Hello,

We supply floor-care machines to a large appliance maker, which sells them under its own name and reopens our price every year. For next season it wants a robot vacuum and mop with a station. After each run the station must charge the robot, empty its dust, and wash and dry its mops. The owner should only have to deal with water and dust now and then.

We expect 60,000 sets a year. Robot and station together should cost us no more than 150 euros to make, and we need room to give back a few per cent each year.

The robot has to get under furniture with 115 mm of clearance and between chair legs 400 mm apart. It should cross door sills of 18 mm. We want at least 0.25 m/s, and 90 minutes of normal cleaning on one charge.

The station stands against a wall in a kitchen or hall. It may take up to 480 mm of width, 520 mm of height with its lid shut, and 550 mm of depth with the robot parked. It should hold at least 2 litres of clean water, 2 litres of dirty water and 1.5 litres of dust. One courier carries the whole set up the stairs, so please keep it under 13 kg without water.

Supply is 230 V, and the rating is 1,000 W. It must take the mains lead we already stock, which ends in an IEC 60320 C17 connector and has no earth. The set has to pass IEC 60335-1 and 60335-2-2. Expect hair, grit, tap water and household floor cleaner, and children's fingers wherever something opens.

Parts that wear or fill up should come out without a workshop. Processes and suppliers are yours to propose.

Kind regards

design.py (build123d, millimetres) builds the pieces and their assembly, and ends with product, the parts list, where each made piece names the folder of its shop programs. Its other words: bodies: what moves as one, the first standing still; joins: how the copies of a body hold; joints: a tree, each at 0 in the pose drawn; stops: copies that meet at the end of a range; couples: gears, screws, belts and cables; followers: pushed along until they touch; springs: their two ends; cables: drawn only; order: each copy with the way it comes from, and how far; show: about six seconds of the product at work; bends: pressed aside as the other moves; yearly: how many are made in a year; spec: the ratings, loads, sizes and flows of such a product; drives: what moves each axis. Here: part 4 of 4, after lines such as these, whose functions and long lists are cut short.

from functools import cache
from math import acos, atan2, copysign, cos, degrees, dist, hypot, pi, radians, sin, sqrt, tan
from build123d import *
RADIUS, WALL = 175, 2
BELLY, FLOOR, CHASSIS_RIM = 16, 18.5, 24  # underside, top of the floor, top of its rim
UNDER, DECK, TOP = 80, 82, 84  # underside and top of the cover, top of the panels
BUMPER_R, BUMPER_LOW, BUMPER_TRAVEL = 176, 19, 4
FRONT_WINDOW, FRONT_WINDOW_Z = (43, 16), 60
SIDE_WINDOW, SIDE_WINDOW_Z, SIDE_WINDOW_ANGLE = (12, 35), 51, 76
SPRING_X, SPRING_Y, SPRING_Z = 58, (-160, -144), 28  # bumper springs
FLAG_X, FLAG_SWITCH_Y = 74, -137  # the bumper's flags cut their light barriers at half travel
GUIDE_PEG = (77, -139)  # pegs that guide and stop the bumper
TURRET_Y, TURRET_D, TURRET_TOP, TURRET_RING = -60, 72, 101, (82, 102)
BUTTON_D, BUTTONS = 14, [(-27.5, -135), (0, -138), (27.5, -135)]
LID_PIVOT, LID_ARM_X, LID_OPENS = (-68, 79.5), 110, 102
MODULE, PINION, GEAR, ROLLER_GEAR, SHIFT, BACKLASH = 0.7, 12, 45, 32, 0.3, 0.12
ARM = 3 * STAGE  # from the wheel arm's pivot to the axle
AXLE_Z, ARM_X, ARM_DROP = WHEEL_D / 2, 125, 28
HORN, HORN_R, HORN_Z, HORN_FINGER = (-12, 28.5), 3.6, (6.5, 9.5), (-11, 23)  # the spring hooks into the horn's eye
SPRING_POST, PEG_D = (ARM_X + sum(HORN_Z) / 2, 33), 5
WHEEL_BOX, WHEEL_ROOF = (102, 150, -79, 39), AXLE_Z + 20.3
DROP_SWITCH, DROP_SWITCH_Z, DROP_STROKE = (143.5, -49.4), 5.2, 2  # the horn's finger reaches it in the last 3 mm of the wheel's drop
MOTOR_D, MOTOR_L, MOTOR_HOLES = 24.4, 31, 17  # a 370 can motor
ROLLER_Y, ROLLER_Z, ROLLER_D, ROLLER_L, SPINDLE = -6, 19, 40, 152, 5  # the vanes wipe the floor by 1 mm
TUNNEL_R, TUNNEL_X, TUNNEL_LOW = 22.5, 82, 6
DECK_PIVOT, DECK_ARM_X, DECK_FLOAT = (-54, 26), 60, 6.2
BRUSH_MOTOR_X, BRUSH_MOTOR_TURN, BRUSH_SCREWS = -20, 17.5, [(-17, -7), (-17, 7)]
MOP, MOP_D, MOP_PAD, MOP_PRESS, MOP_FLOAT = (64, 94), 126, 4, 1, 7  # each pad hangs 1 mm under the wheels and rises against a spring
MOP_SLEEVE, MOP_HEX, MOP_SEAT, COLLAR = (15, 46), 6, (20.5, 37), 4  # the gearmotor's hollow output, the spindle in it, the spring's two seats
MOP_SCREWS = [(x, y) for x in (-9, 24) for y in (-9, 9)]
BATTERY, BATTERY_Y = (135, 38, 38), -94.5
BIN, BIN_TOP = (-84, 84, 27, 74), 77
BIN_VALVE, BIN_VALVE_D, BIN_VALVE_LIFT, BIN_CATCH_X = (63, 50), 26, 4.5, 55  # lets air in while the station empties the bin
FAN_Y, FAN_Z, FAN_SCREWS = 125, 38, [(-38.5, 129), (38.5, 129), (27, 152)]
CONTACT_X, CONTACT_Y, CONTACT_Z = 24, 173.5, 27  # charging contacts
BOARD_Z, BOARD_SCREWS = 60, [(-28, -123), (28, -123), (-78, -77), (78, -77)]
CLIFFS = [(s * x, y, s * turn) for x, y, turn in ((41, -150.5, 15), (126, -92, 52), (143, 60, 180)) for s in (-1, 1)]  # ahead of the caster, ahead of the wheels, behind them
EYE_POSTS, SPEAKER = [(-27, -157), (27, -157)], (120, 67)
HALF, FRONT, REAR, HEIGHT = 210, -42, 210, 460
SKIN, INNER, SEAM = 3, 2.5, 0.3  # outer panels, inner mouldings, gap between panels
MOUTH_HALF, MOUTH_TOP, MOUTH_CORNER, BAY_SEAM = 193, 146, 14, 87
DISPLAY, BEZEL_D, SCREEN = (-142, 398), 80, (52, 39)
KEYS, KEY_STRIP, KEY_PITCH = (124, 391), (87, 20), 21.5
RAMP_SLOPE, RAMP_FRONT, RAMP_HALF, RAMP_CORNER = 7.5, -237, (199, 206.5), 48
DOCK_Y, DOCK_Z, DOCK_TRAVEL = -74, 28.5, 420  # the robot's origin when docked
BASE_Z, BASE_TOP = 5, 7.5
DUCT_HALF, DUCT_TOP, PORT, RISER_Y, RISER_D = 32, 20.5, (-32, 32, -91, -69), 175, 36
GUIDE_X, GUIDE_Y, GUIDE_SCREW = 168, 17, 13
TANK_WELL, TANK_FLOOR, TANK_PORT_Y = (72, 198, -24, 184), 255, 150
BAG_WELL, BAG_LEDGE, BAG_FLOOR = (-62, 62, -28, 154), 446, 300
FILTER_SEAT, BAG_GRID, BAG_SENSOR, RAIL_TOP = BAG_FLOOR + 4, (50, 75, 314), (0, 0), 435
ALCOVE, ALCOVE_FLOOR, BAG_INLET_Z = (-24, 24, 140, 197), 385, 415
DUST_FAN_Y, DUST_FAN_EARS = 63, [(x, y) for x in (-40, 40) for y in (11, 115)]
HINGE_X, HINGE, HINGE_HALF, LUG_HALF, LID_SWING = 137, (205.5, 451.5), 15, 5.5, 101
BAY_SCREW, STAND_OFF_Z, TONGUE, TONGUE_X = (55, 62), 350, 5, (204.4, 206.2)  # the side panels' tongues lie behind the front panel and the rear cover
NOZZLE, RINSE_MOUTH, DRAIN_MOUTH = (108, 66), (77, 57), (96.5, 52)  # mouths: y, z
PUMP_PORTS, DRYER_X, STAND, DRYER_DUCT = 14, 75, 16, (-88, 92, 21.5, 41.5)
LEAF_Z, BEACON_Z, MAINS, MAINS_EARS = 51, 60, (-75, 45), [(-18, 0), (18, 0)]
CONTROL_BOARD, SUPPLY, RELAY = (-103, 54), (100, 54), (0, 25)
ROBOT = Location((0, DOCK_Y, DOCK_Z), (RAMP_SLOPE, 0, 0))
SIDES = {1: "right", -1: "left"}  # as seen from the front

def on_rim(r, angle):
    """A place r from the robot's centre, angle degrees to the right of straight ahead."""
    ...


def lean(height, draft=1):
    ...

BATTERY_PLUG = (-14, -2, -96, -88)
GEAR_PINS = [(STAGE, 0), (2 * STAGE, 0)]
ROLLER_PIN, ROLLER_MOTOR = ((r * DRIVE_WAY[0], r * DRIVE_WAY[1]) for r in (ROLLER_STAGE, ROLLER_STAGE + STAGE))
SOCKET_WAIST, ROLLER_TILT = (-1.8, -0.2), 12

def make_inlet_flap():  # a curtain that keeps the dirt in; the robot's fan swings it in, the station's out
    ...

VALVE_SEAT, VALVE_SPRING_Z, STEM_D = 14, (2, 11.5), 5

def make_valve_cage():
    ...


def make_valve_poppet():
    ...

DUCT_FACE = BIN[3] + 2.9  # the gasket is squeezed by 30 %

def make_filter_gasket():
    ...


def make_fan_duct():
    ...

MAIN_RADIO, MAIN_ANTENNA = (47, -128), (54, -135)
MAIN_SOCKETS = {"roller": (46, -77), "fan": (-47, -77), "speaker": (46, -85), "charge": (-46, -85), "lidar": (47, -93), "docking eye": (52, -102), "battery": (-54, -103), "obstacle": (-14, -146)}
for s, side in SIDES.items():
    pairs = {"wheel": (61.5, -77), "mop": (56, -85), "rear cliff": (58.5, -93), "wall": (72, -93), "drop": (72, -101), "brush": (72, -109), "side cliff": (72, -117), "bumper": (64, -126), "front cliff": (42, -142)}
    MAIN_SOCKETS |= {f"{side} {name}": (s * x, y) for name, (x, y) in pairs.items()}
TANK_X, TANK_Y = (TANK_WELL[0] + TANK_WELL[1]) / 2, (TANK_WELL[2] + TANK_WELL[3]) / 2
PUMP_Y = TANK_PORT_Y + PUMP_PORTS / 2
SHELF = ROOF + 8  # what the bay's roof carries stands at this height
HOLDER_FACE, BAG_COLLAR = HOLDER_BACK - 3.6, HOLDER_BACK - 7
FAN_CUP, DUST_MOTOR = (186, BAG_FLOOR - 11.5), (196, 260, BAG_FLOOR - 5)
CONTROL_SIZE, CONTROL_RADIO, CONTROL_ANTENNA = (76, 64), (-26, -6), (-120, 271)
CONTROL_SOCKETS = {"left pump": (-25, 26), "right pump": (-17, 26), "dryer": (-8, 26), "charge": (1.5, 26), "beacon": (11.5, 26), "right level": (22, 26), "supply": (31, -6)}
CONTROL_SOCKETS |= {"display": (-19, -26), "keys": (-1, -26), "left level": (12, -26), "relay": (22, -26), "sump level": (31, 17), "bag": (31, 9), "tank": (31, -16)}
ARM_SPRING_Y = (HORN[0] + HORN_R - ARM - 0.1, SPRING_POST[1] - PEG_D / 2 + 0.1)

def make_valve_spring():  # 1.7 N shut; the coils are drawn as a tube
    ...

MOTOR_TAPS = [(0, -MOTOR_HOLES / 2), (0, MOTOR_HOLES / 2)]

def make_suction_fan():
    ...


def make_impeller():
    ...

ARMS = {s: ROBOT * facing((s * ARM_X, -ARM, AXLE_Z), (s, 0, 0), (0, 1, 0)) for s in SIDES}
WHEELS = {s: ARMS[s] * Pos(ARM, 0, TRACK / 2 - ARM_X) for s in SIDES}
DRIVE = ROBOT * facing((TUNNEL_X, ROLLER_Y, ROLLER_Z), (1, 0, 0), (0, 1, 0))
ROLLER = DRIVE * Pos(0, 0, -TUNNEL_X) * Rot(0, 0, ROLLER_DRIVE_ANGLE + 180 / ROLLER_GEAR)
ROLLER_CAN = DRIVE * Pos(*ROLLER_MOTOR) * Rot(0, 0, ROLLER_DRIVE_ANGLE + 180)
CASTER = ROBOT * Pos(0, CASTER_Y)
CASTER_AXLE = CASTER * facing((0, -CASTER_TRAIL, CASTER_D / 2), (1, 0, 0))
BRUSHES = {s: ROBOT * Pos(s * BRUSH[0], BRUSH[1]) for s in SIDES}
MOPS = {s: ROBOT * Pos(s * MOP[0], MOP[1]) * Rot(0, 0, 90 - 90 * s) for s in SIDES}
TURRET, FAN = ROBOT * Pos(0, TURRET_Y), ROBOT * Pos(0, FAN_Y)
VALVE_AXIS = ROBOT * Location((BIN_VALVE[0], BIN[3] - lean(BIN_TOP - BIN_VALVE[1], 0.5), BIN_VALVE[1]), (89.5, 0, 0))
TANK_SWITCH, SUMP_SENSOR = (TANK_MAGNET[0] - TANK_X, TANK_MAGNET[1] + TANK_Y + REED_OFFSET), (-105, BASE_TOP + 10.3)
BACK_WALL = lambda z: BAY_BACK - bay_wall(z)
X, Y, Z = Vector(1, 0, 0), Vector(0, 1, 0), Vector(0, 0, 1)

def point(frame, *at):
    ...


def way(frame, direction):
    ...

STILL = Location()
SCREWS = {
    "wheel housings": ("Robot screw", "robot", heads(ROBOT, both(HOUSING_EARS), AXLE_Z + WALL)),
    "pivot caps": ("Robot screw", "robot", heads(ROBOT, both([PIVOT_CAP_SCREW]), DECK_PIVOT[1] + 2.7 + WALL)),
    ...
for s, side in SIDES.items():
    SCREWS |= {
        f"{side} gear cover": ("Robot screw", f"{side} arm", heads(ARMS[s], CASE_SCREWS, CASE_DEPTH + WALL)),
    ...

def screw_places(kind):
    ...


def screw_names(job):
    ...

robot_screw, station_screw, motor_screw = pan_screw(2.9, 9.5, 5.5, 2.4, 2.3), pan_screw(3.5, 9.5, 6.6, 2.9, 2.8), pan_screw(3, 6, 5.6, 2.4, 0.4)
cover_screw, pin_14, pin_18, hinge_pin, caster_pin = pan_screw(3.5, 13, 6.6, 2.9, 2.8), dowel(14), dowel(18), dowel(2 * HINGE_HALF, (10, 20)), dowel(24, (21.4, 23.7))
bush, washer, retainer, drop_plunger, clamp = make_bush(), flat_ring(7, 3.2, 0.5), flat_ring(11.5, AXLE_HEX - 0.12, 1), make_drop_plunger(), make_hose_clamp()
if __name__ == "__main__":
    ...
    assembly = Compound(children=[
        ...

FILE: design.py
        ROBOT * Location((0, BIN[2] + WALL + lean(BIN_TOP, 0.5) + 0.8, 0), (90.5, 0, 0)) * make_inlet_flap(),  # Inlet flap-1
        VALVE_AXIS * make_valve_cage(),  # Valve cage-1
        VALVE_AXIS * make_valve_poppet(),  # Valve poppet-1
        VALVE_AXIS * Pos(0, 0, VALVE_SPRING_Z[0]) * make_valve_spring(),  # Valve spring-1
        VALVE_AXIS * Pos(0, 0, VALVE_SPRING_Z[0] - 1) * retainer,  # Valve retainer-1
        ROBOT * Location((0, DUCT_FACE, 0), (89.5, 0, 0)) * make_filter_gasket(),  # Filter gasket-1
        ROBOT * make_fan_duct(),  # Fan duct-1
        FAN * make_suction_fan(),  # Suction fan-1
        FAN * make_impeller(),  # Impeller-1
        *[place * robot_screw for place in screw_places("Robot screw")],  # Robot screw
        *[place * station_screw for place in screw_places("Station screw")],  # Station screw
        *[place * cover_screw for place in screw_places("Cover screw")],  # Cover screw
        *[place * motor_screw for place in screw_places("Motor screw")],  # Motor screw
    ])


# -------------------------------------------------------------------- Product
WHITE, GREY, DARK, BLACK, IVORY = "#f1f1f3 plastic", "#9c9ca0 plastic", "#3a3b3e plastic", "black plastic", "#ece6d4 plastic"
BLUE, SMOKE = "#4f9be8 plastic", "#8d9096 plastic"
MADE = {
    ("ABS V0", WHITE): "Station base, Bay surround, Top deck, Front panel, Right side panel, Left side panel, Rear cover",
    ("ABS", WHITE): "Duct cover, Ramp, Guide bracket, Station lid, Bag cover, Bag holder, Duct hatch, Top cover, Front top panel, Bin lid, Turret base, Turret cap, Button",
    ("PC-ABS V0", WHITE): "Chassis, Battery cover, Contact holder, Dryer duct",
    ("PC-ABS", WHITE): "Bumper, Bumper strip, Lid hinge",
    ("ABS", GREY): "Side insert, Wash tray, Roller deck, Roller guard, Roller gear cover, Mop disc, Bag grid",
    ("ABS", DARK): "Right wheel housing, Left wheel housing, Right gear case, Left gear case, Gear cover, Wheel, Fan duct, Bellows frame, Valve cage",
    ("ABS", BLUE): "Clean tank, Clean tank top, Clean tank handle",
    ("ABS", SMOKE): "Dirty tank, Dirty tank top, Dirty tank handle",
    ("ABS", "clear"): "Dust bin, Bin cover",
    ("PA6-GF30 V0", DARK): "Fan housing",
    ("PVC", GREY): "Riser",
    ("PC", BLACK): "Front lens, Right lens, Left lens, Display bezel",
    ("acrylic", "#dcdce0 plastic"): "Key strip",
    ("acetal (POM)", IVORY): "Compound gear, Roller end, Pivot cap, Mop collar, Valve poppet",
    ("acetal (POM)", WHITE): "Guide roller",
    ("acetal (POM)", GREY): "Roller gear case",
    ("PA6", IVORY): "Pinion, Output gear",
    ("zinc", "zinc"): "Roller gear",
    ("PA6", WHITE): "Caster fork",
    ("PA6", BLACK): "Caster wheel",
    ("TPE", "dark grey rubber"): "Tyre, Roller lip",
    ("TPE", WHITE): "Side brush",
    ("TPE", "#2f62c8 plastic"): "Roller",
    ("silicone", "grey rubber"): "Tank gasket, Fan gasket",
    ("rubber EPDM", "grey rubber"): "Bag seal, Port seal",
    ("rubber EPDM", "black rubber"): "Fan mount, Bellows, Inlet flap, Inlet seal",
    ("foam", "black foam"): "Filter gasket, Exhaust filter, Motor filter",
    ("felt", "white felt"): "Mop pad",
    ("aluminium 5052-H32", "aluminium"): "Turret disc",
    ("brass C260", "nickel"): "Robot contact",
    ("phosphor bronze", "nickel"): "Charging leaf",
    ("cold-heading steel C10C", "zinc steel"): "Wheel axle",
    ("stainless steel 304", "stainless steel"): "Roller spindle",
    ("stainless steel 430", "stainless steel"): "Mop spindle",
    ("stainless steel 304", "steel"): "Mop spring, Valve spring",
    ("spring steel", "steel"): "Arm spring, Bumper spring",
    ("FR4", "green"): "Main board, Control board",
}
PIECES = {name: {"folder": name.lower().removeprefix("clean ").removeprefix("dirty ").replace(" ", "_"), "material": material, "finish": finish} for (material, finish), names in MADE.items() for name in names.split(", ")}
PIECES["Charging leaf"]["flexible"] = True


def unit(name, finish, grams, material="ABS", **more):
    return {"bought": name, "finish": finish, "grams": grams, "material": material, **more}


def tapped(places, z0, z1):
    return [{"male": False, "d": 3, "pitch": 0.5, "from": [x, y, z0], "to": [x, y, z1]} for x, y in places]


WHEEL_MOTOR = "370 DC motor 12 V 4200 rpm 7 mN m, 1.6 A stall, with magnetic encoder"
ROLLER_CAN_MOTOR = "370 DC motor 14.4 V 12000 rpm 7 mN m, 3 A stall"
BRUSH_MOTOR = "spur-geared DC motor 12 V 50:1, 150 rpm 0.05 N m"
MOP_MOTOR = "worm-geared DC motor 12 V 40:1, 150 rpm 0.2 N m, hollow output for a 6 mm hexagon"
LIDAR = "360 degree lidar with its spindle motor, 5 V, 6 Hz"
SUCTION_FAN = "brushless motor with centrifugal blower, 14.4 V 30 W 18000 rpm"
TACT, MICROSWITCH, BAG = "tact switch 6 x 6 x 4.3", "microswitch 30 V 0.1 A", "dust bag 2 l with card collar"
BUSH, HOSE, ELBOW = "flanged plain bush 6 x 8 x 5, flange 12 x 1", "silicone hose 6 x 9", "bulkhead elbow for 6 mm hose"
RETAINER = "push-on retaining washer for a 5 mm shaft"
PIECES |= {
    "Robot screw": {"bought": "TAPPING 2.9x9.5"},
    "Station screw": {"bought": "TAPPING 3.5x9.5"},
    "Cover screw": {"bought": "TAPPING 3.5x13"},
    "Motor screw": {"bought": "ISO7045 M3x6"},  # with a locking patch on the thread
    "Gear pin": {"bought": "ISO2338 3x18"},

    "Hinge pin": unit("centre-grooved pin ISO 8742, 3 x 30, stainless", "stainless steel", 1.7, "stainless steel"),
    "Guide pin": {"bought": "ISO2338 3x18"},
    "Caster pin": unit("axle 3 x 24, knurled at one end, stainless", "stainless steel", 1.3, "stainless steel"),
    "Idler pin": {"bought": "ISO2338 3x14"},
    "Caster washer": {"bought": "ISO7089 M3"},
    "Bearing inner ring": {"bought": "BEARING 686"},
    "Bearing outer ring": {"bought": "BEARING 686"},
    "Drive bearing inner ring": {"bought": "BEARING 6801"},
    "Drive bearing outer ring": {"bought": "BEARING 6801"},
    "Tank magnet": {"bought": "MAGNET 6x3"},
    "Mop magnet": {"bought": "MAGNET 6x3"},
    "Lid magnet": {"bought": "MAGNET 6x3"},
    "Lid keeper": {"bought": "ISO7089 M3"},
    "Wheel retainer": unit(RETAINER, "blackened steel", 0.3, "spring steel"),
    "Valve retainer": unit(f"{RETAINER}, stainless", "stainless steel", 0.3, "stainless steel"),
    "Foot": {"bought": "FOOT 16x5"},
    "Inner bush": unit(BUSH, GREY, 0.3, "acetal"),
    "Outer bush": unit(BUSH, GREY, 0.3, "acetal"),
    "Wheel motor": unit(WHEEL_MOTOR, "steel", 57, "steel", threads=tapped(MOTOR_TAPS, 0, -4.5)),
    "Wheel motor shaft": unit(WHEEL_MOTOR, "steel", 3, "steel"),
    "Roller motor": unit(ROLLER_CAN_MOTOR, "steel", 57, "steel", threads=tapped(MOTOR_TAPS, 0, -4.5)),
    "Roller motor shaft": unit(ROLLER_CAN_MOTOR, "steel", 1, "steel"),
    "Brush motor": unit(BRUSH_MOTOR, DARK, 55, threads=tapped(BRUSH_SCREWS, FLOOR, FLOOR + 6)),
    "Brush shaft": unit(BRUSH_MOTOR, "steel", 5, "steel", threads=tapped([(0, 0)], 11, 18)),
    "Mop motor": unit(MOP_MOTOR, "zinc", 145, "zinc", threads=tapped(MOP_SCREWS, FLOOR, FLOOR + 6)),
    "Mop shaft": unit(MOP_MOTOR, "steel", 12, "steel"),
    "Bristles": unit("nylon bristle tuft", WHITE, 0.4, "PA6", flexible=True),
    "Lidar": unit(LIDAR, BLACK, 120),
    "Lidar head": unit(LIDAR, "#77787c plastic", 55, inside=BLACK),
    "Suction fan": unit(SUCTION_FAN, BLACK, 150),
    "Impeller": unit(SUCTION_FAN, GREY, 20),
    "Battery": unit("lithium-ion pack 4S2P 18650, 14.4 V 5200 mAh, with protection board, thermistor and latched socket", "blue plastic", 400),
    "Bin filter": unit("pleated filter cartridge 84 x 36 x 12", WHITE, 12),
    "Cliff sensor": unit("infrared cliff sensor 3.3 V", BLACK, 3),
    "Wall sensor": unit("infrared wall sensor 3.3 V", BLACK, 5),
    "Obstacle sensor": unit("time-of-flight obstacle sensor 3.3 V", BLACK, 9),
    "Docking eye": unit("infrared docking receiver 3.3 V", BLACK, 2),
    "Bumper switch": unit("slotted light barrier 3.3 V", BLACK, 1.5),
    "Drop switch": unit(MICROSWITCH, BLACK, 1.4),
    "Drop plunger": unit(MICROSWITCH, BLACK, 0.1),
    "Button switch": unit(TACT, BLACK, 0.2),
    "Switch plunger": unit(TACT, BLACK, 0.03),
    "Speaker": unit("speaker 20 mm 8 ohm 1 W", BLACK, 5),
    "Dust fan": unit("suction motor 230 V 900 W with thermal cut-out, class II", "zinc steel", 950, "steel"),
    "Fan relay": unit("solid-state relay 230 V 8 A, 3 to 32 V input", BLACK, 30),
    "Power supply": unit("encapsulated power supply 230 V to 20 V 90 W, class II", BLACK, 260),
    "Mains inlet": unit("IEC 60320 C18 inlet with screw flange and 6.3 A fuse", BLACK, 18),
    "Water pump": unit("diaphragm pump 20 V 5 W 0.2 l/min with check and anti-siphon valves", DARK, 110),
    "Dryer": unit("warm-air blower 20 V 40 W with PTC heater, thermostat and thermal fuse", BLACK, 170),
    "Beacon": unit("infrared docking beacon 3.3 V", BLACK, 3),
    "Display": unit("TFT display module 2.4 inch 3.3 V", "#55565a plastic", 22),
    "Touch sensor": unit("capacitive sensor strip, four keys, 3.3 V", "green plastic", 8),
    "Level sensor": unit("capacitive water level sensor 3.3 V", DARK, 4),
    "Bag sensor": unit("reflective infrared sensor 3.3 V, sealed", BLACK, 2),
    "Tank switch": unit("reed switch 30 V 0.1 A, potted", BLACK, 2),
    "Antenna": unit("adhesive 2.4 GHz film antenna with U.FL lead", BLACK, 1),
    "Strainer": unit("stainless mesh strainer 36 mm, 0.4 mm mesh", "stainless steel", 3, "stainless steel"),
    "Tank valve": unit("self-closing tank valve 16 mm with seal", "grey rubber", 3, "silicone"),  # drawn held open by the port
    "Rinse nozzle": unit(ELBOW, WHITE, 2),
    "Drain pipe": unit(ELBOW, WHITE, 2),
    "Hose clamp": unit("spring band clamp for 9 mm hose", "zinc steel", 0.8, "spring steel"),
    "Suction hose": unit(HOSE, "clear", 2, "silicone", tube=9),
    "Tank hose": unit(HOSE, "clear", 7, "silicone", tube=9),
    "Rinse hose": unit(HOSE, "clear", 6, "silicone", tube=9),
    "Drain hose": unit(HOSE, "clear", 6, "silicone", tube=9),
    "Dust bag": unit(BAG, "white fabric", 22, "fabric"),
    "Bag collar": unit(BAG, "#c9935a card", 4, "card"),
}

PUMP_HOSES = {1: "Rinse hose", -1: "Drain hose"}
UP, AHEAD, ACROSS = way(ROBOT, Z), way(ROBOT, -Y), tuple(X)
DOWN, BACK = way(ROBOT, -Z), way(ROBOT, Y)
RAMP_FOOT = (0, DOCK_Y - DOCK_Z / tan(radians(RAMP_SLOPE)), 0)  # the robot levels out about this line as it drives off


def copies(names, *numbers):
    return [f"{name}-{k}" for name in names.split(", ") for k in numbers or (1,)]


def hinge(name, on, moves, frame, at=(0, 0, 0), axis=ACROSS, **more):
    return {"name": name, "type": "hinge", "on": on, "moves": moves, "at": point(frame, *at), "axis": axis, **more}


def mesh(follows, drive, ratio, *between):
    return {"follows": follows, "drive": drive, "ratio": ratio, "between": between}


def drive(joint, by, rated, peak, rpm):
    return {"joint": joint, "by": by, "rated": rated, "peak": peak, "speed": 6 * rpm, "brake": False}


CLIFF_SENSORS = copies("Cliff sensor", *range(1, len(CLIFFS) + 1))
BODIES = {
    "station": [],
    "station lid": copies("Station lid, Bag cover, Bag seal"),
    "robot": copies("Chassis, Top cover, Front top panel, Turret base, Turret cap, Turret disc, Lidar, Obstacle sensor, Docking eye, Speaker, Main board, Battery, Battery cover, Right wheel housing, Left wheel housing, Dust bin, Bin cover, Bin filter, Inlet flap, Valve cage, Valve spring, Bellows, Bellows frame, Filter gasket, Fan duct, Suction fan")
    + copies("Bumper spring, Bumper switch, Wall sensor, Robot contact, Arm spring, Drop switch, Pivot cap, Brush motor, Mop motor, Lid magnet", 1, 2) + copies("Button switch", 1, 2, 3) + CLIFF_SENSORS + ["Antenna-2"],
    "bin valve": copies("Valve poppet, Valve retainer"),
    "bumper": copies("Bumper, Bumper strip, Front lens, Right lens, Left lens"),
    "bin lid": copies("Bin lid") + copies("Lid hinge, Lid keeper", 1, 2),
    "lidar head": copies("Lidar head"),
    "impeller": copies("Impeller"),
    "caster": copies("Caster fork, Caster pin, Caster washer"),
    "caster wheel": copies("Caster wheel"),
    "roller deck": copies("Roller deck, Roller guard, Roller lip, Roller gear case, Roller gear cover, Roller motor, Idler pin, Bearing outer ring, Drive bearing outer ring"),
    "roller": copies("Roller, Roller spindle, Roller end, Roller gear, Bearing inner ring, Drive bearing inner ring"),
    "roller idler": ["Compound gear-5"],
    "roller rotor": ["Roller motor shaft-1", "Pinion-3"],
}
JOINTS = [
    hinge("station lid", "station", "station lid", STILL, (0, *HINGE), tuple(-X), range=[0, LID_SWING], holds_by="hand"),
    {"name": "travel", "type": "turn-slide", "on": "station", "moves": "robot", "at": RAMP_FOOT, "axis": tuple(-Y), "about": tuple(-X), "range": {"slide": [0, DOCK_TRAVEL], "turn": [0, RAMP_SLOPE]}, "after": {"travel.slide": DOCK_TRAVEL}, "comes_out": True, "lifts_off": True, "holds_by": ["Tyre-1", "Ramp-1"]},
    {"name": "bumper", "type": "slide", "on": "robot", "moves": "bumper", "at": point(ROBOT, 0, GUIDE_PEG[1], BELLY), "axis": BACK, "range": [0, BUMPER_TRAVEL]},  # it also rocks in its play when hit on one side
    hinge("bin lid", "robot", "bin lid", ROBOT, (0, *LID_PIVOT), range=[0, LID_OPENS], holds_by="hand", after={"travel.slide": 200}),  # two magnets keep it shut
    hinge("lidar", "robot", "lidar head", TURRET, (0, 0, 76), UP),
    hinge("fan", "robot", "impeller", FAN, (0, 0, 60), UP),
    hinge("caster swivel", "robot", "caster", CASTER, (0, 0, 34), UP),
    hinge("caster wheel", "caster", "caster wheel", CASTER_AXLE),
    {"name": "bin valve", "type": "slide", "on": "robot", "moves": "bin valve", "at": point(VALVE_AXIS, 0, 0, VALVE_SPRING_Z[1]), "axis": way(VALVE_AXIS, Z), "range": [0, BIN_VALVE_LIFT]},
    hinge("roller float", "robot", "roller deck", ROBOT, (0, *DECK_PIVOT), range=[0, DECK_FLOAT]),
    hinge("roller", "roller deck", "roller", ROLLER),
    hinge("roller idler", "roller deck", "roller idler", DRIVE, (*ROLLER_PIN, 7)),
    hinge("roller rotor", "roller deck", "roller rotor", ROLLER_CAN),
]
COUPLES = [mesh("roller idler", "roller", -ROLLER_GEAR / PINION, "Compound gear-5", "Roller gear-1"), mesh("roller rotor", "roller idler", -GEAR / PINION, "Pinion-3", "Compound gear-5")]
DRIVES = [drive("roller", copies("Roller motor, Roller motor shaft"), 0.055, 0.2, 1200), drive("lidar", copies("Lidar, Lidar head"), 0.004, 0.008, 360), drive("fan", copies("Suction fan, Impeller"), 0.012, 0.02, 18000)]
STOPS = [
    {"joint": "station lid", "at": LID_SWING, "between": ["Station lid-1", "Rear cover-1"]},
    {"joint": "bin lid", "at": LID_OPENS, "between": ["Lid hinge-1", "Top cover-1"]},
    *[{"joint": "bumper", "at": at, "between": ["Bumper strip-1", "Chassis-1"]} for at in (0, BUMPER_TRAVEL)],
    *[{"joint": "roller float", "at": at, "between": ["Roller deck-1", "Chassis-1"]} for at in (0, DECK_FLOAT)],
    *[{"joint": "bin valve", "at": at, "between": [part, "Valve cage-1"]} for at, part in ((0, "Valve poppet-1"), (BIN_VALVE_LIFT, "Valve retainer-1"))],
]
JOINS = [[f"{a}-1", f"{b}-1", how] for a, b, how in (
    ("Ramp", "Station base", "rests"), ("Wash tray", "Station base", "rests"), ("Port seal", "Ramp", "glue"), ("Riser", "Station base", "glue"),
    ("Rinse nozzle", "Station base", "glue"), ("Drain pipe", "Station base", "glue"), ("Rinse hose", "Rinse nozzle", "press"), ("Drain hose", "Drain pipe", "press"),
    ("Bag holder", "Top deck", "weld"), ("Inlet seal", "Bag holder", "glue"), ("Duct hatch", "Top deck", "rests"), ("Bag cover", "Station lid", "weld"), ("Bag seal", "Bag cover", "glue"),
    ("Dust bag", "Bag grid", "rests"), ("Bag grid", "Top deck", "rests"), ("Motor filter", "Top deck", "rests"), ("Exhaust filter", "Fan housing", "rests"), ("Bag sensor", "Top deck", "glue"),
    ("Tank switch", "Top deck", "glue"), ("Tank magnet", "Dirty tank", "glue"), ("Strainer", "Wash tray", "rests"), ("Dryer duct", "Station base", "glue"), ("Antenna", "Front panel", "glue"),
    ("Display bezel", "Front panel", "glue"), ("Display", "Front panel", "glue"), ("Key strip", "Front panel", "glue"), ("Touch sensor", "Front panel", "glue"),
    ("Side insert", "Right side panel", "weld"), ("Suction hose", "Drain pipe", "press"),
    ("Turret cap", "Turret base", "weld"), ("Turret disc", "Turret cap", "glue"), ("Front lens", "Bumper", "glue"), ("Right lens", "Bumper", "glue"), ("Left lens", "Bumper", "glue"),
    ("Speaker", "Chassis", "glue"), ("Caster pin", "Caster fork", "press"), ("Roller guard", "Roller deck", "snap"), ("Roller lip", "Roller guard", "glue"),
    ("Bellows", "Bellows frame", "glue"), ("Drive bearing outer ring", "Roller gear case", "press"), ("Drive bearing inner ring", "Roller gear", "glue"),
    ("Roller", "Roller spindle", "press"), ("Roller end", "Roller", "press"), ("Bearing inner ring", "Roller end", "press"),
    ("Dust bin", "Chassis", "rests"), ("Bin cover", "Dust bin", "snap"), ("Bin filter", "Dust bin", "press"), ("Filter gasket", "Fan duct", "glue"),
    ("Valve cage", "Dust bin", "glue"), ("Valve retainer", "Valve poppet", "press"),
    ("Inlet flap", "Dust bin", "glue"),  # along its top edge only: the rest swings in the draught
)]
JOINS += [["Antenna-2", "Top cover-1", "glue"], ["Level sensor-3", "Station base-1", "glue"]]
JOINS += [["Pinion-3", "Roller motor shaft-1", "press"], *[[foot, "Station base-1", "glue"] for foot in copies("Foot", 1, 2, 3, 4)], *[[switch, "Main board-1", "solder"] for switch in copies("Button switch", 1, 2, 3)]]
SPRINGS = [{"copy": "Valve spring-1", "from": ["bin valve", point(VALVE_AXIS, 0, 0, VALVE_SPRING_Z[0])], "to": ["robot", point(VALVE_AXIS, 0, 0, VALVE_SPRING_Z[1])]}]
FOLLOWERS = []
for k, (x, y) in enumerate(BUTTONS, 1):
    BODIES[f"button {k}"] = copies("Button, Switch plunger", k)
    JOINTS.append({"name": f"button {k}", "type": "slide", "on": "robot", "moves": f"button {k}", "at": point(ROBOT, x, y, UNDER), "axis": DOWN, "range": [0, 0.3], "holds_by": copies("Button switch, Switch plunger", k)})
for k, (s, side) in enumerate(SIDES.items(), 1):
    case, housing, first, second = f"{side.title()} gear case-1", f"{side.title()} wheel housing-1", *copies("Compound gear", 2 * k - 1, 2 * k)
    water, tufts, collars = ("Clean", "Dirty")[k - 1], copies("Bristles", 3 * k - 2, 3 * k - 1, 3 * k), copies("Mop collar", 2 * k - 1, 2 * k)
    BODIES |= {
        f"{side} arm": [case, *copies("Gear cover, Wheel motor, Inner bush, Outer bush", k), *copies("Gear pin", 2 * k - 1, 2 * k)],
        f"{side} wheel": copies("Wheel, Tyre, Wheel axle, Output gear, Wheel retainer", k),
        f"{side} drop plunger": copies("Drop plunger", k),
        f"{side} second gear": [second],
        f"{side} first gear": [first],
        f"{side} rotor": copies("Wheel motor shaft, Pinion", k),
        f"{side} brush": copies("Brush shaft, Side brush", k) + tufts,
        f"{side} mop": copies("Mop shaft, Mop spring", k),
        f"{side} mop disc": copies("Mop spindle, Mop disc, Mop magnet, Mop pad", k) + collars,
        f"{side} guide roller": copies("Guide roller", k),
    }
    JOINTS += [
        hinge(f"{side} arm", "robot", f"{side} arm", ARMS[s], axis=tuple(-X), range=[0, ARM_DROP], lifted=True, after={"travel.slide": DOCK_TRAVEL, "travel.turn": RAMP_SLOPE}),
        hinge(f"{side} wheel", f"{side} arm", f"{side} wheel", WHEELS[s]),
        hinge(f"{side} second gear", f"{side} arm", f"{side} second gear", ARMS[s], (*GEAR_PINS[1], 12)),
        hinge(f"{side} first gear", f"{side} arm", f"{side} first gear", ARMS[s], (*GEAR_PINS[0], 8)),
        hinge(f"{side} rotor", f"{side} arm", f"{side} rotor", ARMS[s]),
        {"name": f"{side} drop switch", "type": "slide", "on": "robot", "moves": f"{side} drop plunger", "at": point(ROBOT, s * DROP_SWITCH[0], DROP_SWITCH[1] - 6, WHEEL_ROOF + DROP_SWITCH_Z), "axis": BACK, "range": [0, DROP_STROKE]},
        hinge(f"{side} brush", "robot", f"{side} brush", BRUSHES[s], (0, 0, 22), UP),
        hinge(f"{side} mop", "robot", f"{side} mop", MOPS[s], (0, 0, 28), UP),
        {"name": f"{side} mop float", "type": "slide", "on": f"{side} mop", "moves": f"{side} mop disc", "at": point(MOPS[s], 0, 0, MOP_SEAT[1]), "axis": UP, "range": [0, MOP_FLOAT]},
        hinge(f"{side} guide roller", "station", f"{side} guide roller", STILL, (s * (GUIDE_X - 0.15), GUIDE_Y, BAY_SEAM), tuple(Z)),
    ]
    COUPLES += [
        mesh(f"{side} second gear", f"{side} wheel", -GEAR / PINION, second, f"Output gear-{k}"),
        mesh(f"{side} first gear", f"{side} second gear", -GEAR / PINION, first, second),
        mesh(f"{side} rotor", f"{side} first gear", -GEAR / PINION, f"Pinion-{k}", first),
    ]
    DRIVES += [
        drive(f"{side} wheel", copies("Wheel motor, Wheel motor shaft", k), 0.27, 0.6, 80),
        drive(f"{side} brush", copies("Brush motor, Brush shaft", k), 0.05, 0.12, 150),
        drive(f"{side} mop", copies("Mop motor, Mop shaft", k), 0.2, 0.5, 150),
    ]
    STOPS += [{"joint": f"{side} arm", "at": at, "between": [case, housing]} for at in (0, ARM_DROP)]
    STOPS += [{"joint": f"{side} mop float", "at": at, "between": [part, f"Mop shaft-{k}"]} for at, part in ((0, collars[1]), (MOP_FLOAT, f"Mop disc-{k}"))]
    FOLLOWERS += [{"joint": f"{side} drop switch", "between": [f"Drop plunger-{k}", case], "toward": -1}, {"joint": f"{side} mop float", "between": [f"Mop pad-{k}", "Port seal-1"], "toward": -1}]
    SPRINGS += [
        {"copy": f"Arm spring-{k}", **{end: [body, point(ROBOT, s * SPRING_POST[0], y, AXLE_Z + HORN[1])] for end, body, y in zip(("from", "to"), (f"{side} arm", "robot"), ARM_SPRING_Y)}},
        {"copy": f"Mop spring-{k}", "from": [f"{side} mop disc", point(MOPS[s], 0, 0, MOP_SEAT[0])], "to": [f"{side} mop", point(MOPS[s], 0, 0, MOP_SEAT[1])]},
        {"copy": f"Bumper spring-{k}", "from": ["bumper", point(ROBOT, s * SPRING_X, SPRING_Y[0], SPRING_Z)], "to": ["robot", point(ROBOT, s * SPRING_X, SPRING_Y[1], SPRING_Z)]},
    ]
    JOINS += [[f"{a}-{k}", f"{b}-{k}", how] for a, b, how in (
        ("Pinion", "Wheel motor shaft", "press"), ("Output gear", "Wheel axle", "press"), ("Wheel", "Wheel axle", "press"), ("Tyre", "Wheel", "press"), ("Outer bush", "Gear cover", "press"),
        ("Mop magnet", "Mop disc", "glue"), ("Mop magnet", "Mop spindle", "magnet"), ("Tank hose", "Water pump", "press"), ("Wheel retainer", "Wheel axle", "press"),
        ("Mop pad", "Mop disc", "glue"),  # by adhesive hook-and-loop tape, so that the pad peels off
    )]
    JOINS += [[collar, f"Mop spindle-{k}", "press"] for collar in collars]
    JOINS += [[f"Inner bush-{k}", case, "press"], [f"Lid magnet-{k}", "Top cover-1", "glue"], [f"Lid keeper-{k}", "Bin lid-1", "glue"], *[[tuft, f"Side brush-{k}", "overmould"] for tuft in tufts]]
    JOINS += [[f"{water} tank-1", "Top deck-1", "rests"], [f"{water} tank top-1", f"{water} tank-1", "snap"], [f"{water} tank handle-1", f"{water} tank top-1", "weld"], [f"Tank gasket-{k}", f"{water} tank top-1", "press"], [f"Tank valve-{k}", f"{water} tank-1", "press"]]
    JOINS += [[clamp, hose, "clamp"] for clamp, hose in zip(copies("Hose clamp", *range(4 * k - 3, 4 * k + 1)), [f"Tank hose-{k}"] * 2 + [f"{PUMP_HOSES[s]}-1"] * 2)]
    JOINS += [[f"Lid hinge-{k}", "Bin lid-1", "weld"], [f"Hinge pin-{k}", "Top deck-1", "press"], [f"Level sensor-{k}", "Top deck-1", "glue"], [f"Tank hose-{k}", "Top deck-1", "press"], [f"{PUMP_HOSES[s]}-1", f"Water pump-{k}", "press"]]
for job, (_, body, _) in SCREWS.items():
    BODIES[body] += screw_names(job)


# Order of assembly
def first_piece(*names):
    return {"put": names}


def step(names, direction, travel):
    return {"put": [names] if isinstance(names, str) else names, "from": tuple(direction), "travel": travel}


def along(names, *moves):
    return {"put": [names] if isinstance(names, str) else names, "path": [tuple(Vector(direction) * travel) for direction, travel in moves]}


def screw_in(job, *way_out):
    """A job's screws; way_out leads on from their holes where they lie deep inside."""
    return along(screw_names(job), (way(SCREWS[job][2][0], Z), 12), *way_out)


def group(name, *steps):
    return {"group": name, "steps": steps}


ORDER = []
for k, (s, side) in enumerate(SIDES.items(), 1):
    out, inward, water = X * s, X * -s, ("Clean", "Dirty")[k - 1]
    ORDER += [
        group(f"{side} axle", first_piece(f"Wheel axle-{k}"), step(f"Output gear-{k}", out, 15)),
        group(f"{side} cover", first_piece(f"Gear cover-{k}"), step(f"Outer bush-{k}", inward, 8)),
        group(f"{side} tyred wheel", first_piece(f"Wheel-{k}"), step(f"Tyre-{k}", inward, 22)),
        group(
            f"{side} wheel module", first_piece(f"{side.title()} gear case-1"), step(f"Inner bush-{k}", out, 22), step(copies("Gear pin", 2 * k - 1, 2 * k), out, 22),
            step(copies("Wheel motor, Wheel motor shaft", k), inward, 35), screw_in(f"{side} motor"), step(f"Pinion-{k}", out, 20), step(f"Compound gear-{2 * k - 1}", out, 20), step(f"Compound gear-{2 * k}", out, 20),
            step(f"@{side} axle", out, 40), step(f"@{side} cover", out, 14), screw_in(f"{side} gear cover"), step(f"@{side} tyred wheel", inward, 30), step(f"Wheel retainer-{k}", inward, 8),
            step(f"{side.title()} wheel housing-1", UP, 45), step(copies("Drop switch, Drop plunger", k), UP, 25), screw_in(f"{side} drop switch"), step(f"Arm spring-{k}", UP, 22),
        ),
        group(f"{side} side brush", first_piece(*copies("Bristles", 3 * k - 2, 3 * k - 1, 3 * k)), {"put": [f"Side brush-{k}"], "in_place": "poured"}),  # injected round the tufts
        group(f"{side} mop disc", first_piece(f"Mop disc-{k}"), step(f"Mop magnet-{k}", DOWN, 6), step(f"Mop pad-{k}", DOWN, 8)),
        group(f"{side} mop spindle", first_piece(f"Mop spindle-{k}"), step(f"Mop collar-{2 * k - 1}", DOWN, 16), step(f"Mop spring-{k}", UP, 32)),
        group(f"{side} mop drive", first_piece(*copies("Mop motor, Mop shaft", k)), step(f"@{side} mop spindle", DOWN, 38), step(f"Mop collar-{2 * k}", UP, 6)),
        group(f"{side} tank top", first_piece(f"{water} tank top-1"), step(f"Tank gasket-{k}", -Z, 18), step(f"{water} tank handle-1", Z, 15)),
        group(f"{side} tank", first_piece(f"{water} tank-1"), step([f"Tank valve-{k}"] + ["Tank magnet-1"] * (s < 0), -Z, 18), step(f"@{side} tank top", Z, 18)),
        group(f"{side} tank hose", first_piece(f"Tank hose-{k}"), step(f"Hose clamp-{4 * k - 3}", -Z, 9), step(f"Hose clamp-{4 * k - 2}", Z, 9)),
        group(f"{side} pump hose", first_piece(f"{PUMP_HOSES[s]}-1"), step(f"Hose clamp-{4 * k - 1}", -Z, 9), step(f"Hose clamp-{4 * k}", -Y, 9)),
        group(f"{side} guide", first_piece(f"Guide bracket-{2 * k - 1}"), step(f"Guide pin-{k}", Z, 12), step(f"Guide roller-{k}", Z, 18), step(f"Guide bracket-{2 * k}", Z, 12)),
    ]
ORDER += [
    group("caster", first_piece("Caster fork-1"), step("Caster wheel-1", DOWN, 25), step("Caster pin-1", X, 32)),
    group("roller", first_piece("Roller-1"), step("Roller spindle-1", X, 160), step("Roller end-1", -X, 12), step(copies("Bearing inner ring, Bearing outer ring"), -X, 8)),
    group(
        "roller drive", first_piece("Roller gear case-1"), step("Idler pin-1", X, 16), step(copies("Roller motor, Roller motor shaft"), -X, 20), screw_in("roller motor"),
        step(copies("Drive bearing inner ring, Drive bearing outer ring"), X, 20), step("Roller gear-1", X, 20), step("Compound gear-5", X, 15), step("Pinion-3", X, 10), step("Roller gear cover-1", X, 6), screw_in("roller cover"),
    ),
    group("roller deck", first_piece("Roller deck-1"), step("Bellows-1", BACK, 10), step("Bellows frame-1", BACK, 8), step("@roller drive", X, 45), screw_in("roller case")),
    group("duct", first_piece("Fan duct-1"), step("Filter gasket-1", AHEAD, 8)),
    group("guard", first_piece("Roller guard-1"), step("Roller lip-1", UP, 25)),
    group("bin valve", first_piece("Valve cage-1"), step("Valve poppet-1", way(VALVE_AXIS, Z), 17), step("Valve spring-1", way(VALVE_AXIS, -Z), 15), step("Valve retainer-1", way(VALVE_AXIS, -Z), 5)),
    group("bin", first_piece("Dust bin-1"), along("Inlet flap-1", (BACK, 5), (UP, 55)), step("@bin valve", way(VALVE_AXIS, -Z), 18), step("Bin cover-1", UP, 14), step("Bin filter-1", BACK, 16)),
    group("board", first_piece("Main board-1"), step(copies("Button switch, Switch plunger", 1, 2, 3), UP, 6)),
    group("turret", first_piece("Turret base-1"), step("Turret cap-1", UP, 10), step("Turret disc-1", UP, 4)),
    group("bin lid", first_piece("Bin lid-1"), step(copies("Lid hinge, Lid keeper", 1, 2), DOWN, 8)),
    group(
        "top", first_piece("Top cover-1"), step("Antenna-2", DOWN, 62), step(copies("Lid magnet", 1, 2), UP, 6), step("@bin lid", UP, 28), step(copies("Button", 1, 2, 3), UP, 22), step("Front top panel-1", UP, 14), screw_in("front top panel"),
        step("@turret", UP, 14), step(copies("Lidar, Lidar head"), DOWN, 80), screw_in("lidar"),
    ),
    group("bumper", first_piece("Bumper-1"), step("Front lens-1", BACK, 20), step("Right lens-1", -X, 20), step("Left lens-1", X, 20)),
    group(
        "robot", first_piece("Chassis-1"), step("@caster", DOWN, 35), step("Caster washer-1", UP, 10), screw_in("caster"),
        step("@roller deck", UP, 80), step(copies("Pivot cap", 1, 2), UP, 60), screw_in("pivot caps"),
        step("@right wheel module", UP, 80), step("@left wheel module", UP, 80), screw_in("wheel housings"),
        step(CLIFF_SENSORS + copies("Wall sensor, Bumper switch", 1, 2) + ["Docking eye-1"], UP, 60), screw_in("sensors"),
        step("Obstacle sensor-1", UP, 35), screw_in("obstacle sensor"), step("Speaker-1", UP, 60), step(copies("Robot contact", 1, 2), UP, 55), screw_in("contacts"),
        step(copies("Brush motor, Brush shaft", 1, 2), UP, 75), step("@right mop drive", UP, 80), step("@left mop drive", UP, 80), screw_in("gearmotors"),
        step("@duct", UP, 65), screw_in("fan duct"), step(copies("Suction fan, Impeller"), UP, 45), screw_in("fan"), step("@bin", UP, 65),
        step(copies("Bumper spring", 1, 2), UP, 55), step("@board", UP, 25), screw_in("main board"), step("@top", UP, 70), screw_in("top cover"),
        step("@bumper", AHEAD, 190), step("Bumper strip-1", DOWN, 20), screw_in("bumper strip"), step("Battery-1", DOWN, 55), step("Battery cover-1", DOWN, 18), screw_in("battery cover"),
        along("@roller", (way(ROBOT * Rot(0, -ROLLER_TILT, 0), -X), 7), (DOWN, 45)) | {"turn": {"at": point(ROLLER, 0, 0, TUNNEL_X - 1), "axis": AHEAD, "angle": ROLLER_TILT}}, step("@guard", DOWN, 25),
        step("@right side brush", DOWN, 16), screw_in("right brush"), step("@left side brush", DOWN, 16), screw_in("left brush"), step("@right mop disc", DOWN, 18), step("@left mop disc", DOWN, 18),
    ),
    group("dust motor", first_piece("Dust fan-1"), step("Fan gasket-1", Z, 20)),
    group("dust fan", first_piece("Fan housing-1"), step("Exhaust filter-1", Z, 105), step("Fan mount-1", Z, 105), step("@dust motor", Z, 105)),
    group("lid", first_piece("Station lid-1"), step("Bag cover-1", -Z, 14), step("Bag seal-1", -Z, 6)),
    group("holder", first_piece("Bag holder-1"), along("Inlet seal-1", (-Y, 8))),
    group("tray", first_piece("Wash tray-1"), step("Strainer-1", Z, 30)),
    group(
        "deck", first_piece("Top deck-1"), step("@holder", Z, 80), step("Duct hatch-1", Z, 14), step(copies("Level sensor", 1, 2), Y, 30), step(copies("Bag sensor, Tank switch"), -Z, 65),
        step("@dust fan", -Z, 140), screw_in("fan housing"),
    ),
    group("front", first_piece("Front panel-1"), step("Display-1", Y, 30), step(copies("Touch sensor, Antenna"), Y, 30), step(copies("Display bezel, Key strip"), -Y, 6)),
    group("side", first_piece("Right side panel-1"), step("Side insert-1", -X, 16)),
    group("ramp", first_piece("Ramp-1"), step("Port seal-1", Z, 35)),
    group("rear", first_piece("Rear cover-1"), step("Mains inlet-1", Y, 28), screw_in("mains inlet")),
    group("drain", first_piece("Drain pipe-1"), step("Suction hose-1", -Z, 10)),
    first_piece("Station base-1"), step("Duct cover-1", -Z, 6), screw_in("duct cover"), step(copies("Foot", 1, 2, 3, 4), -Z, 6), along("Dryer duct-1", (Y, 1), (Z, 70)), along("Level sensor-3", (Y, 5), (Z, 85)),
    along("Contact holder-1", (Y, 5), (Z, 50)), step(copies("Charging leaf", 1, 2) + ["Beacon-1"], Z, 50), screw_in("leaves"), screw_in("beacon"), along("Rinse nozzle-1", (-Y, 16), (Z, 70)), along("@drain", (-Y, 16), (Z, 70)),
    step(copies("Water pump", 1, 2) + ["Dryer-1"], Z, 80), screw_in("pumps"),
    *[{"put": [f"@{side} pump hose"], "in_place": "threaded"} for side in SIDES.values()],  # bent by hand and pushed onto their barbs
    step("Bay surround-1", Z, 40), screw_in("bay"), step("@right guide", -Y, 40), screw_in("right bracket"), step("@left guide", -Y, 40), screw_in("left bracket"),
    step(copies("Power supply, Fan relay, Control board"), Z, 75), screw_in("supply"), screw_in("control board"), step("Riser-1", Z, 220), step("@right tank hose", Z, 150), step("@left tank hose", Z, 150),
    step("@deck", Z, 230), screw_in("deck", (-Z, 110), (-Y, 140)), step("@front", -Y, 40), screw_in("brow", (Y, 240)), screw_in("front panel", (Y, 240)),
    along("@side", (Y, TONGUE + 0.5), (X, 20)), screw_in("right panel's foot", (-Y, 110)), along("Left side panel-1", (Y, TONGUE + 0.5), (-X, 20)), screw_in("left panel's foot", (-Y, 110)),
    step("Motor filter-1", Z, 160), step("Bag grid-1", Z, 160), step(copies("Dust bag, Bag collar"), Z, 160), step("@right tank", Z, 205), step("@left tank", Z, 205),
    step("@lid", Z, 20), along("Hinge pin-1", (-X, 32), (Y, 20)), along("Hinge pin-2", (X, 32), (Y, 20)), step("@rear", Y, 35), screw_in("rear cover"),
    along("@tray", (Z, 5), (-Y, 17), (Z, 15), (-Y, 180)), along("@ramp", (Z, 34), (-Y, 130)), step("@robot", -Y, DOCK_TRAVEL),
]


# Wiring
def cable(d, colour, frame, body, *corners, ends_on=None):
    """A cable through corners of a frame, each bent round 3.6 d or more."""
    corners = [Vector(point(frame, *corner)) for corner in corners]
    ways = [(b - a).normalized() for a, b in zip(corners, corners[1:])]
    through = [(corners[0], ways[0])]
    for corner, into, out in zip(corners[1:], ways, ways[1:]):
        leg = max(3.6 * d * tan(radians(into.get_angle(out)) / 2), 3)
        through += [(corner - into * leg, into), (corner + out * leg, out)]
    through.append((corners[-1], ways[-1]))
    bodies = [body] * (len(through) - 1) + [ends_on or body]
    return {"d": d, "finish": f"{colour} plastic", "through": [[on, tuple(at), tuple(heading)] for on, (at, heading) in zip(bodies, through)]}


def twin(lead):
    """A lead as two wires, red and black, that run side by side."""
    d, wires = lead["d"] / 2, {1: [], -1: []}
    across, before = X, Vector(lead["through"][0][2])
    for body, at, heading in lead["through"]:
        turn, before = before, Vector(heading)
        if turn.cross(before).length > 1e-6:
            across = across.rotate(Axis((0, 0, 0), turn.cross(before)), turn.get_angle(before))
        for s, wire in wires.items():
            wire.append([body, tuple(Vector(at) + across * (s * 0.55 * d)), heading])
    return [{"d": d, "finish": f"{colour} plastic", "through": wires[s]} for s, colour in ((-1, "red"), (1, "black"))]


def robot_lead(socket, d, lane, *corners, side=1, pin=0, colour="black", ends_on=None):
    """From a socket of the main board up to the height of its lane, and on. Corners without a height lie in the lane."""
    x, y = MAIN_SOCKETS[socket][0] + pin, MAIN_SOCKETS[socket][1]
    return cable(d, colour, ROBOT, "robot", (x, y, BOARD_Z + 1.6), (x, y, lane), *[(side * u, v, *(z or [lane])) for u, v, *z in corners], ends_on=ends_on)


def battery_lead(s, colour):
    """It leaves its plug sideways, and lies in a loop on the battery's well, so that the pack can be lowered and unplugged from below."""
    down, back, bow, z = -34 + 3 * s, BATTERY_PLUG[0] + 6 - 3 * s, -113 + 3 * s, BELLY + BATTERY[2] + 3.4
    (x, y), plug = MAIN_SOCKETS["battery"], BOARD_Z + 6.5
    return cable(1.8, colour, ROBOT, "robot", (x + 10, y - 4 * s, plug), (down + 5, y - 4 * s, plug), (down, -83, plug), (down, -83, z), (down, bow, z), (back, bow, z), (back, BATTERY_PLUG[2], z))


def station_lead(socket, d, lane, *corners, pin=0, colour="black"):
    x, y = CONTROL_BOARD[0] + CONTROL_SOCKETS[socket][0] + pin, CONTROL_BOARD[1] + CONTROL_SOCKETS[socket][1]
    return cable(d, colour, STILL, "station", (x, y, SHELF + 1.6), (x, y, lane), *[(x if u is None else u, v, *(z or [lane])) for u, v, *z in corners])


def down_to(x, y, z):
    return (x, y), (x, y, z)


def mains(d, colour, *corners):
    return cable(d, colour, STILL, "station", *corners)


# Robot rails: VBAT 14.4 V from the protected battery through a 7 A fuse; the main board charges it with 2 A to 16.8 V from the contacts' 20 V; 5 V 1 A and 3.3 V 0.6 A by step-down converters.
#   the middle button or the contacts' 20 V start the 3.3 V converter, and the controller holds it on; it starts the 5 V only to clean. Switched off, the robot draws 0.2 mA
#   VM is VBAT behind a switch, and feeds all drives; the middle button, or a wheel that hangs on its lower stop, makes the controller open that switch
#   the application processor maps from the lidar's UART, and talks by radio with the station
#   wheel motors: an H-bridge each on VM, limited to 0.85 A, encoders on 3.3 V; roller, mop and side brush motors: a MOSFET, a flywheel diode and a resettable fuse each on VM; 12 V motors run on PWM
#   suction fan: VM, PWM and tacho; lidar: 5 V and UART; speaker: a MOSFET on 5 V; cliff, wall, obstacle, bumper and docking sensors: 3.3 V and an input each; drop switches: an input each
# Station rails: 230 V 6.3 A from the fused inlet to the supply and, through the relay, to the dust fan; 20 V 4.5 A from the supply to the control board; 3.3 V by a converter.
#   pumps, dryer and the relay's input: a MOSFET each on 20 V; charging leaves: a MOSFET and a resettable fuse, off until the robot is sensed; display, keys, beacon, radio, bag and level sensors: 3.3 V
#   the dust fan runs only with a bag, the drain pump only with the dirty tank on its port and not full, the rinse pump only while the sump is not full
# Each sensor's lead is drawn as one sheath; encoder, tacho, UART and thermistor cores run with their unit's two wires
INLET_BACK, FAN_TERMINALS = REAR - 22, DUST_MOTOR[0] - 5
ROBOT_PLUG, STATION_PLUG = (MAIN_RADIO[0] + 6, MAIN_RADIO[1] + 7), (CONTROL_BOARD[0] + CONTROL_RADIO[0] - 4.5, CONTROL_BOARD[1] + CONTROL_RADIO[1] + 6)  # the radios' U.FL sockets
CABLES = [
    *[battery_lead(s, colour) for s, colour in ((1, "red"), (-1, "black"))],

    *twin(robot_lead("roller", 2.4, 72, (46, -48), (40, ROLLER_Y + ROLLER_MOTOR[0], 58), (TUNNEL_X - MOTOR_L, ROLLER_Y + ROLLER_MOTOR[0], 58), ends_on="roller deck")),
    *twin(robot_lead("fan", 2.4, 72, (-46, -45), (-90.5, 5), (-90.5, 90), (-40, FAN_Y, 62), (-19, FAN_Y, 62))),
    *twin(robot_lead("speaker", 1.8, 74.5, (49, -45), (93, 2, 72), (93, SPEAKER[1], 72), (*SPEAKER, 72), (*SPEAKER, FLOOR + 5))),
    robot_lead("charge", 1.4, 75, (-50, -45), (-93.6, 3), (-93.6, 98), (-55, 120), (-47, 161.5, 28), (-CONTACT_X - 7, 162.5, 27), pin=-1, colour="red"),
    robot_lead("charge", 1.4, 75, (-48, -45), (-92, 4), (-92, 96), (-52, 118), (-43, 160.5, 33), (8, 160.5, 33), (CONTACT_X - 4, 162.5, 27), pin=1),
    robot_lead("docking eye", 1.8, 78, (53, -45), (90.5, -4), (90.5, 100), (55, 120), (5, 170.5, 72), (5, 170.5, CONTACT_Z + 9)),
    *twin(robot_lead("lidar", 2.4, 70, (29.5, TURRET_Y - 20.7))),
    robot_lead("obstacle", 1.8, 76, *down_to(-14, -160, FRONT_WINDOW_Z + 8)),
    mains(5, "white", (MAINS[0] + 6, INLET_BACK, 52), (MAINS[0] + 6, 135, 52), (MAINS[0] + 6, 135, 172), (85, 135, 172), (85, SUPPLY[1] + 38, 172)),
    mains(2.4, "brown", (MAINS[0] - 8, INLET_BACK, 52), (MAINS[0] - 8, 130, 52), (MAINS[0] - 8, 130, 165), (-12, 100, 165), (-12, RELAY[1] + 11, 165)),
    mains(2.4, "brown", (2, RELAY[1] + 11, 165), (2, DUST_FAN_Y, 165), (2, DUST_FAN_Y, FAN_TERMINALS)),
    mains(2.4, "blue", (MAINS[0] - 2, INLET_BACK, 40), (MAINS[0] - 2, 126, 40), (MAINS[0] - 2, 126, 160), (-2, 98, 160), (-2, DUST_FAN_Y, 160), (-2, DUST_FAN_Y, FAN_TERMINALS)),
    *twin(station_lead("supply", 3.5, 178, (SUPPLY[0] - 26, 48))),
    *twin(station_lead("relay", 2, 168, (-50, 30), (-22, 30))),
    *twin(station_lead("left pump", 2.4, 175, (None, 120), (-168, 130), (-168, PUMP_Y, 130), (-168, PUMP_Y, 40), (-TANK_X - 13.5, PUMP_Y, 40))),
    *twin(station_lead("right pump", 2.4, 181, (None, 119), (168, 119), (168, PUMP_Y, 130), (168, PUMP_Y, 40), (TANK_X + 13.5, PUMP_Y, 40))),
    *twin(station_lead("dryer", 3, 177, (None, 114), (DRYER_X, 114), (DRYER_X, 150, 130), (DRYER_X, 150, 88.7))),
    *[station_lead("charge", 1.4, 170 + s, (None, 126), (s * CONTACT_X, 126), (s * CONTACT_X, 126, LEAF_Z - 7), (s * CONTACT_X, BACK_WALL(LEAF_Z - 7), LEAF_Z - 7), pin=1.25 * s, colour=colour) for s, colour in ((-1, "red"), (1, "black"))],
    station_lead("beacon", 1.8, 173.5, (None, 123), (0, 123), (0, 123, BEACON_Z + 11), (0, BACK_WALL(BEACON_Z + 11), BEACON_Z + 11)),
    station_lead("display", 2.4, 236, (-150, -32), (-150, -32, 335), (-150, -36, 355), (-150, -36, DISPLAY[1] - 24), colour="grey"),
    station_lead("keys", 2, 240, (-70, -15), (90, -15), (110, -33), (110, -33, 345), (110, -37.6, 365), (110, -37.6, KEYS[1] - 11), colour="grey"),
    station_lead("right level", 1.8, 230, (None, 135), (100, 135), (100, 185.3), (100, 185.3, 261)),
    station_lead("left level", 1.8, 236, (-100, 192), (-100, 192, 340), (-100, 187.3, 360), (-100, 187.3, 371)),
    station_lead("sump level", 1.8, 166.5, *down_to(SUMP_SENSOR[0] + 9, 111, SUMP_SENSOR[1] + 10)),
    station_lead("bag", 1.8, 246, (None, BAG_SENSOR[1]), *down_to(*BAG_SENSOR, BAG_FLOOR - INNER - 6)),
    *twin(station_lead("tank", 1.8, 226, *down_to(*TANK_SWITCH, TANK_FLOOR - INNER - 6))),
    cable(1.1, "grey", STILL, "station", (*STATION_PLUG, SHELF + 1.6), (*STATION_PLUG, 220), (CONTROL_ANTENNA[0], -30, 220), (CONTROL_ANTENNA[0], -30, CONTROL_ANTENNA[1]), (CONTROL_ANTENNA[0], FRONT + SKIN + 0.4, CONTROL_ANTENNA[1])),
    cable(1.1, "grey", ROBOT, "robot", (*ROBOT_PLUG, BOARD_Z + 1.6), *[(*at, 71) for at in (ROBOT_PLUG, (38, -121), (38, -135), MAIN_ANTENNA)], (*MAIN_ANTENNA, UNDER - 0.4)),
]
for s, side in SIDES.items():
    CABLES += [
        *twin(robot_lead(f"{side} wheel", 2.4, 71.5, (80, -77), (93.2, -ARM - 8), (93.2, -ARM - 2.8, AXLE_Z + 11.1), side=s, ends_on=f"{side} arm")),
        *twin(robot_lead(f"{side} mop", 2.4, 75, (56, -52), (96, -8), (96, 72), *down_to(122, MOP[1], 31 + MOTOR_D / 2), side=s)),
        *twin(robot_lead(f"{side} brush", 2.4, 72, *down_to(84, -119, 58), side=s)),
        robot_lead(f"{side} rear cliff", 1.8, 78, (58.5, -52), *down_to(143, 62, FLOOR + 10), side=s),
        robot_lead(f"{side} front cliff", 1.8, 73, (44, -157), (44, -157, 52), (43, -152, 40), (43, -152, FLOOR + 10), side=s),
        robot_lead(f"{side} side cliff", 1.8, 75.5, (96, -122), *down_to(126, -93, FLOOR + 10), side=s),
        robot_lead(f"{side} wall", 1.8, 72, (100, -99), (140, -82), *down_to(*on_rim(161, SIDE_WINDOW_ANGLE), 64), side=s),
        *twin(robot_lead(f"{side} drop", 1.8, 75.5, (105, -99), (130, -85), *down_to(DROP_SWITCH[0], DROP_SWITCH[1] - 2, WHEEL_ROOF + 12), side=s)),
        robot_lead(f"{side} bumper", 1.8, 73, *down_to(FLAG_X + 4, FLAG_SWITCH_Y, 38), side=s),
    ]

SPINNING = lambda turns: {"lidar": 1440 * turns, "fan": 3600 * turns, "roller": 1800 * turns, "right brush": -720 * turns, "left brush": 720 * turns, "right mop": 540 * turns, "left mop": -540 * turns}
ROLLED = degrees(DOCK_TRAVEL / AXLE_Z)
FLOWS = [
    {"of": "water", "bar": 1, "in": [TANK_X, TANK_PORT_Y, TANK_FLOOR + 7], "out": [NOZZLE[0], RINSE_MOUTH[0], RINSE_MOUTH[1] + 2], "bore": 3},  # clean tank to wash tray
    {"of": "water", "bar": 1, "in": [-NOZZLE[0], DRAIN_MOUTH[0], BASE_TOP + 4], "out": [-TANK_X, TANK_PORT_Y, TANK_FLOOR + 7], "bore": 3},  # the sump to the dirty tank
    {"of": "air", "bar": 0.2, "in": [0, (PORT[2] + PORT[3]) / 2, DUCT_TOP], "out": [0, BAG_COLLAR - 4, BAG_INLET_Z], "bore": 10},  # the robot's bin to the dust bag
]

product = {
    "name": "Robot vacuum and mop with washing and emptying station",
    "yearly": 60000,
    "pieces": PIECES,
    "bodies": BODIES,
    "joins": JOINS,
    "joints": JOINTS,
    "couples": COUPLES,
    "drives": DRIVES,
    "stops": STOPS,
    "springs": SPRINGS,
    "followers": FOLLOWERS,
    "bends": [["Roller-1", "Port seal-1"], ["Roller lip-1", "Port seal-1"], ["Bellows-1", "Roller deck-1"], *[[tuft, other] for tuft in copies("Bristles", *range(1, 7)) for other in ("Ramp-1", "Port seal-1")]],
    "cables": CABLES,
    "order": ORDER,
    "show": [
        {"move": {"travel.slide": DOCK_TRAVEL, "travel.turn": RAMP_SLOPE, "right wheel": ROLLED, "left wheel": ROLLED, "caster swivel": 180, **SPINNING(1)}, "seconds": 2.5, "steady": True},
        {"move": {"station lid": LID_SWING, "bumper": BUMPER_TRAVEL, **SPINNING(2)}, "seconds": 1.5},
        {"move": {"station lid": 0, "bumper": 0, "travel.slide": 0, "travel.turn": 0, "right wheel": 0, "left wheel": 0, "caster swivel": 0, **SPINNING(3)}, "seconds": 2.5, "steady": True},
    ],
    "spec": {"grams": 11200, "volts": 230, "watts": 1000, "flows": FLOWS},
}
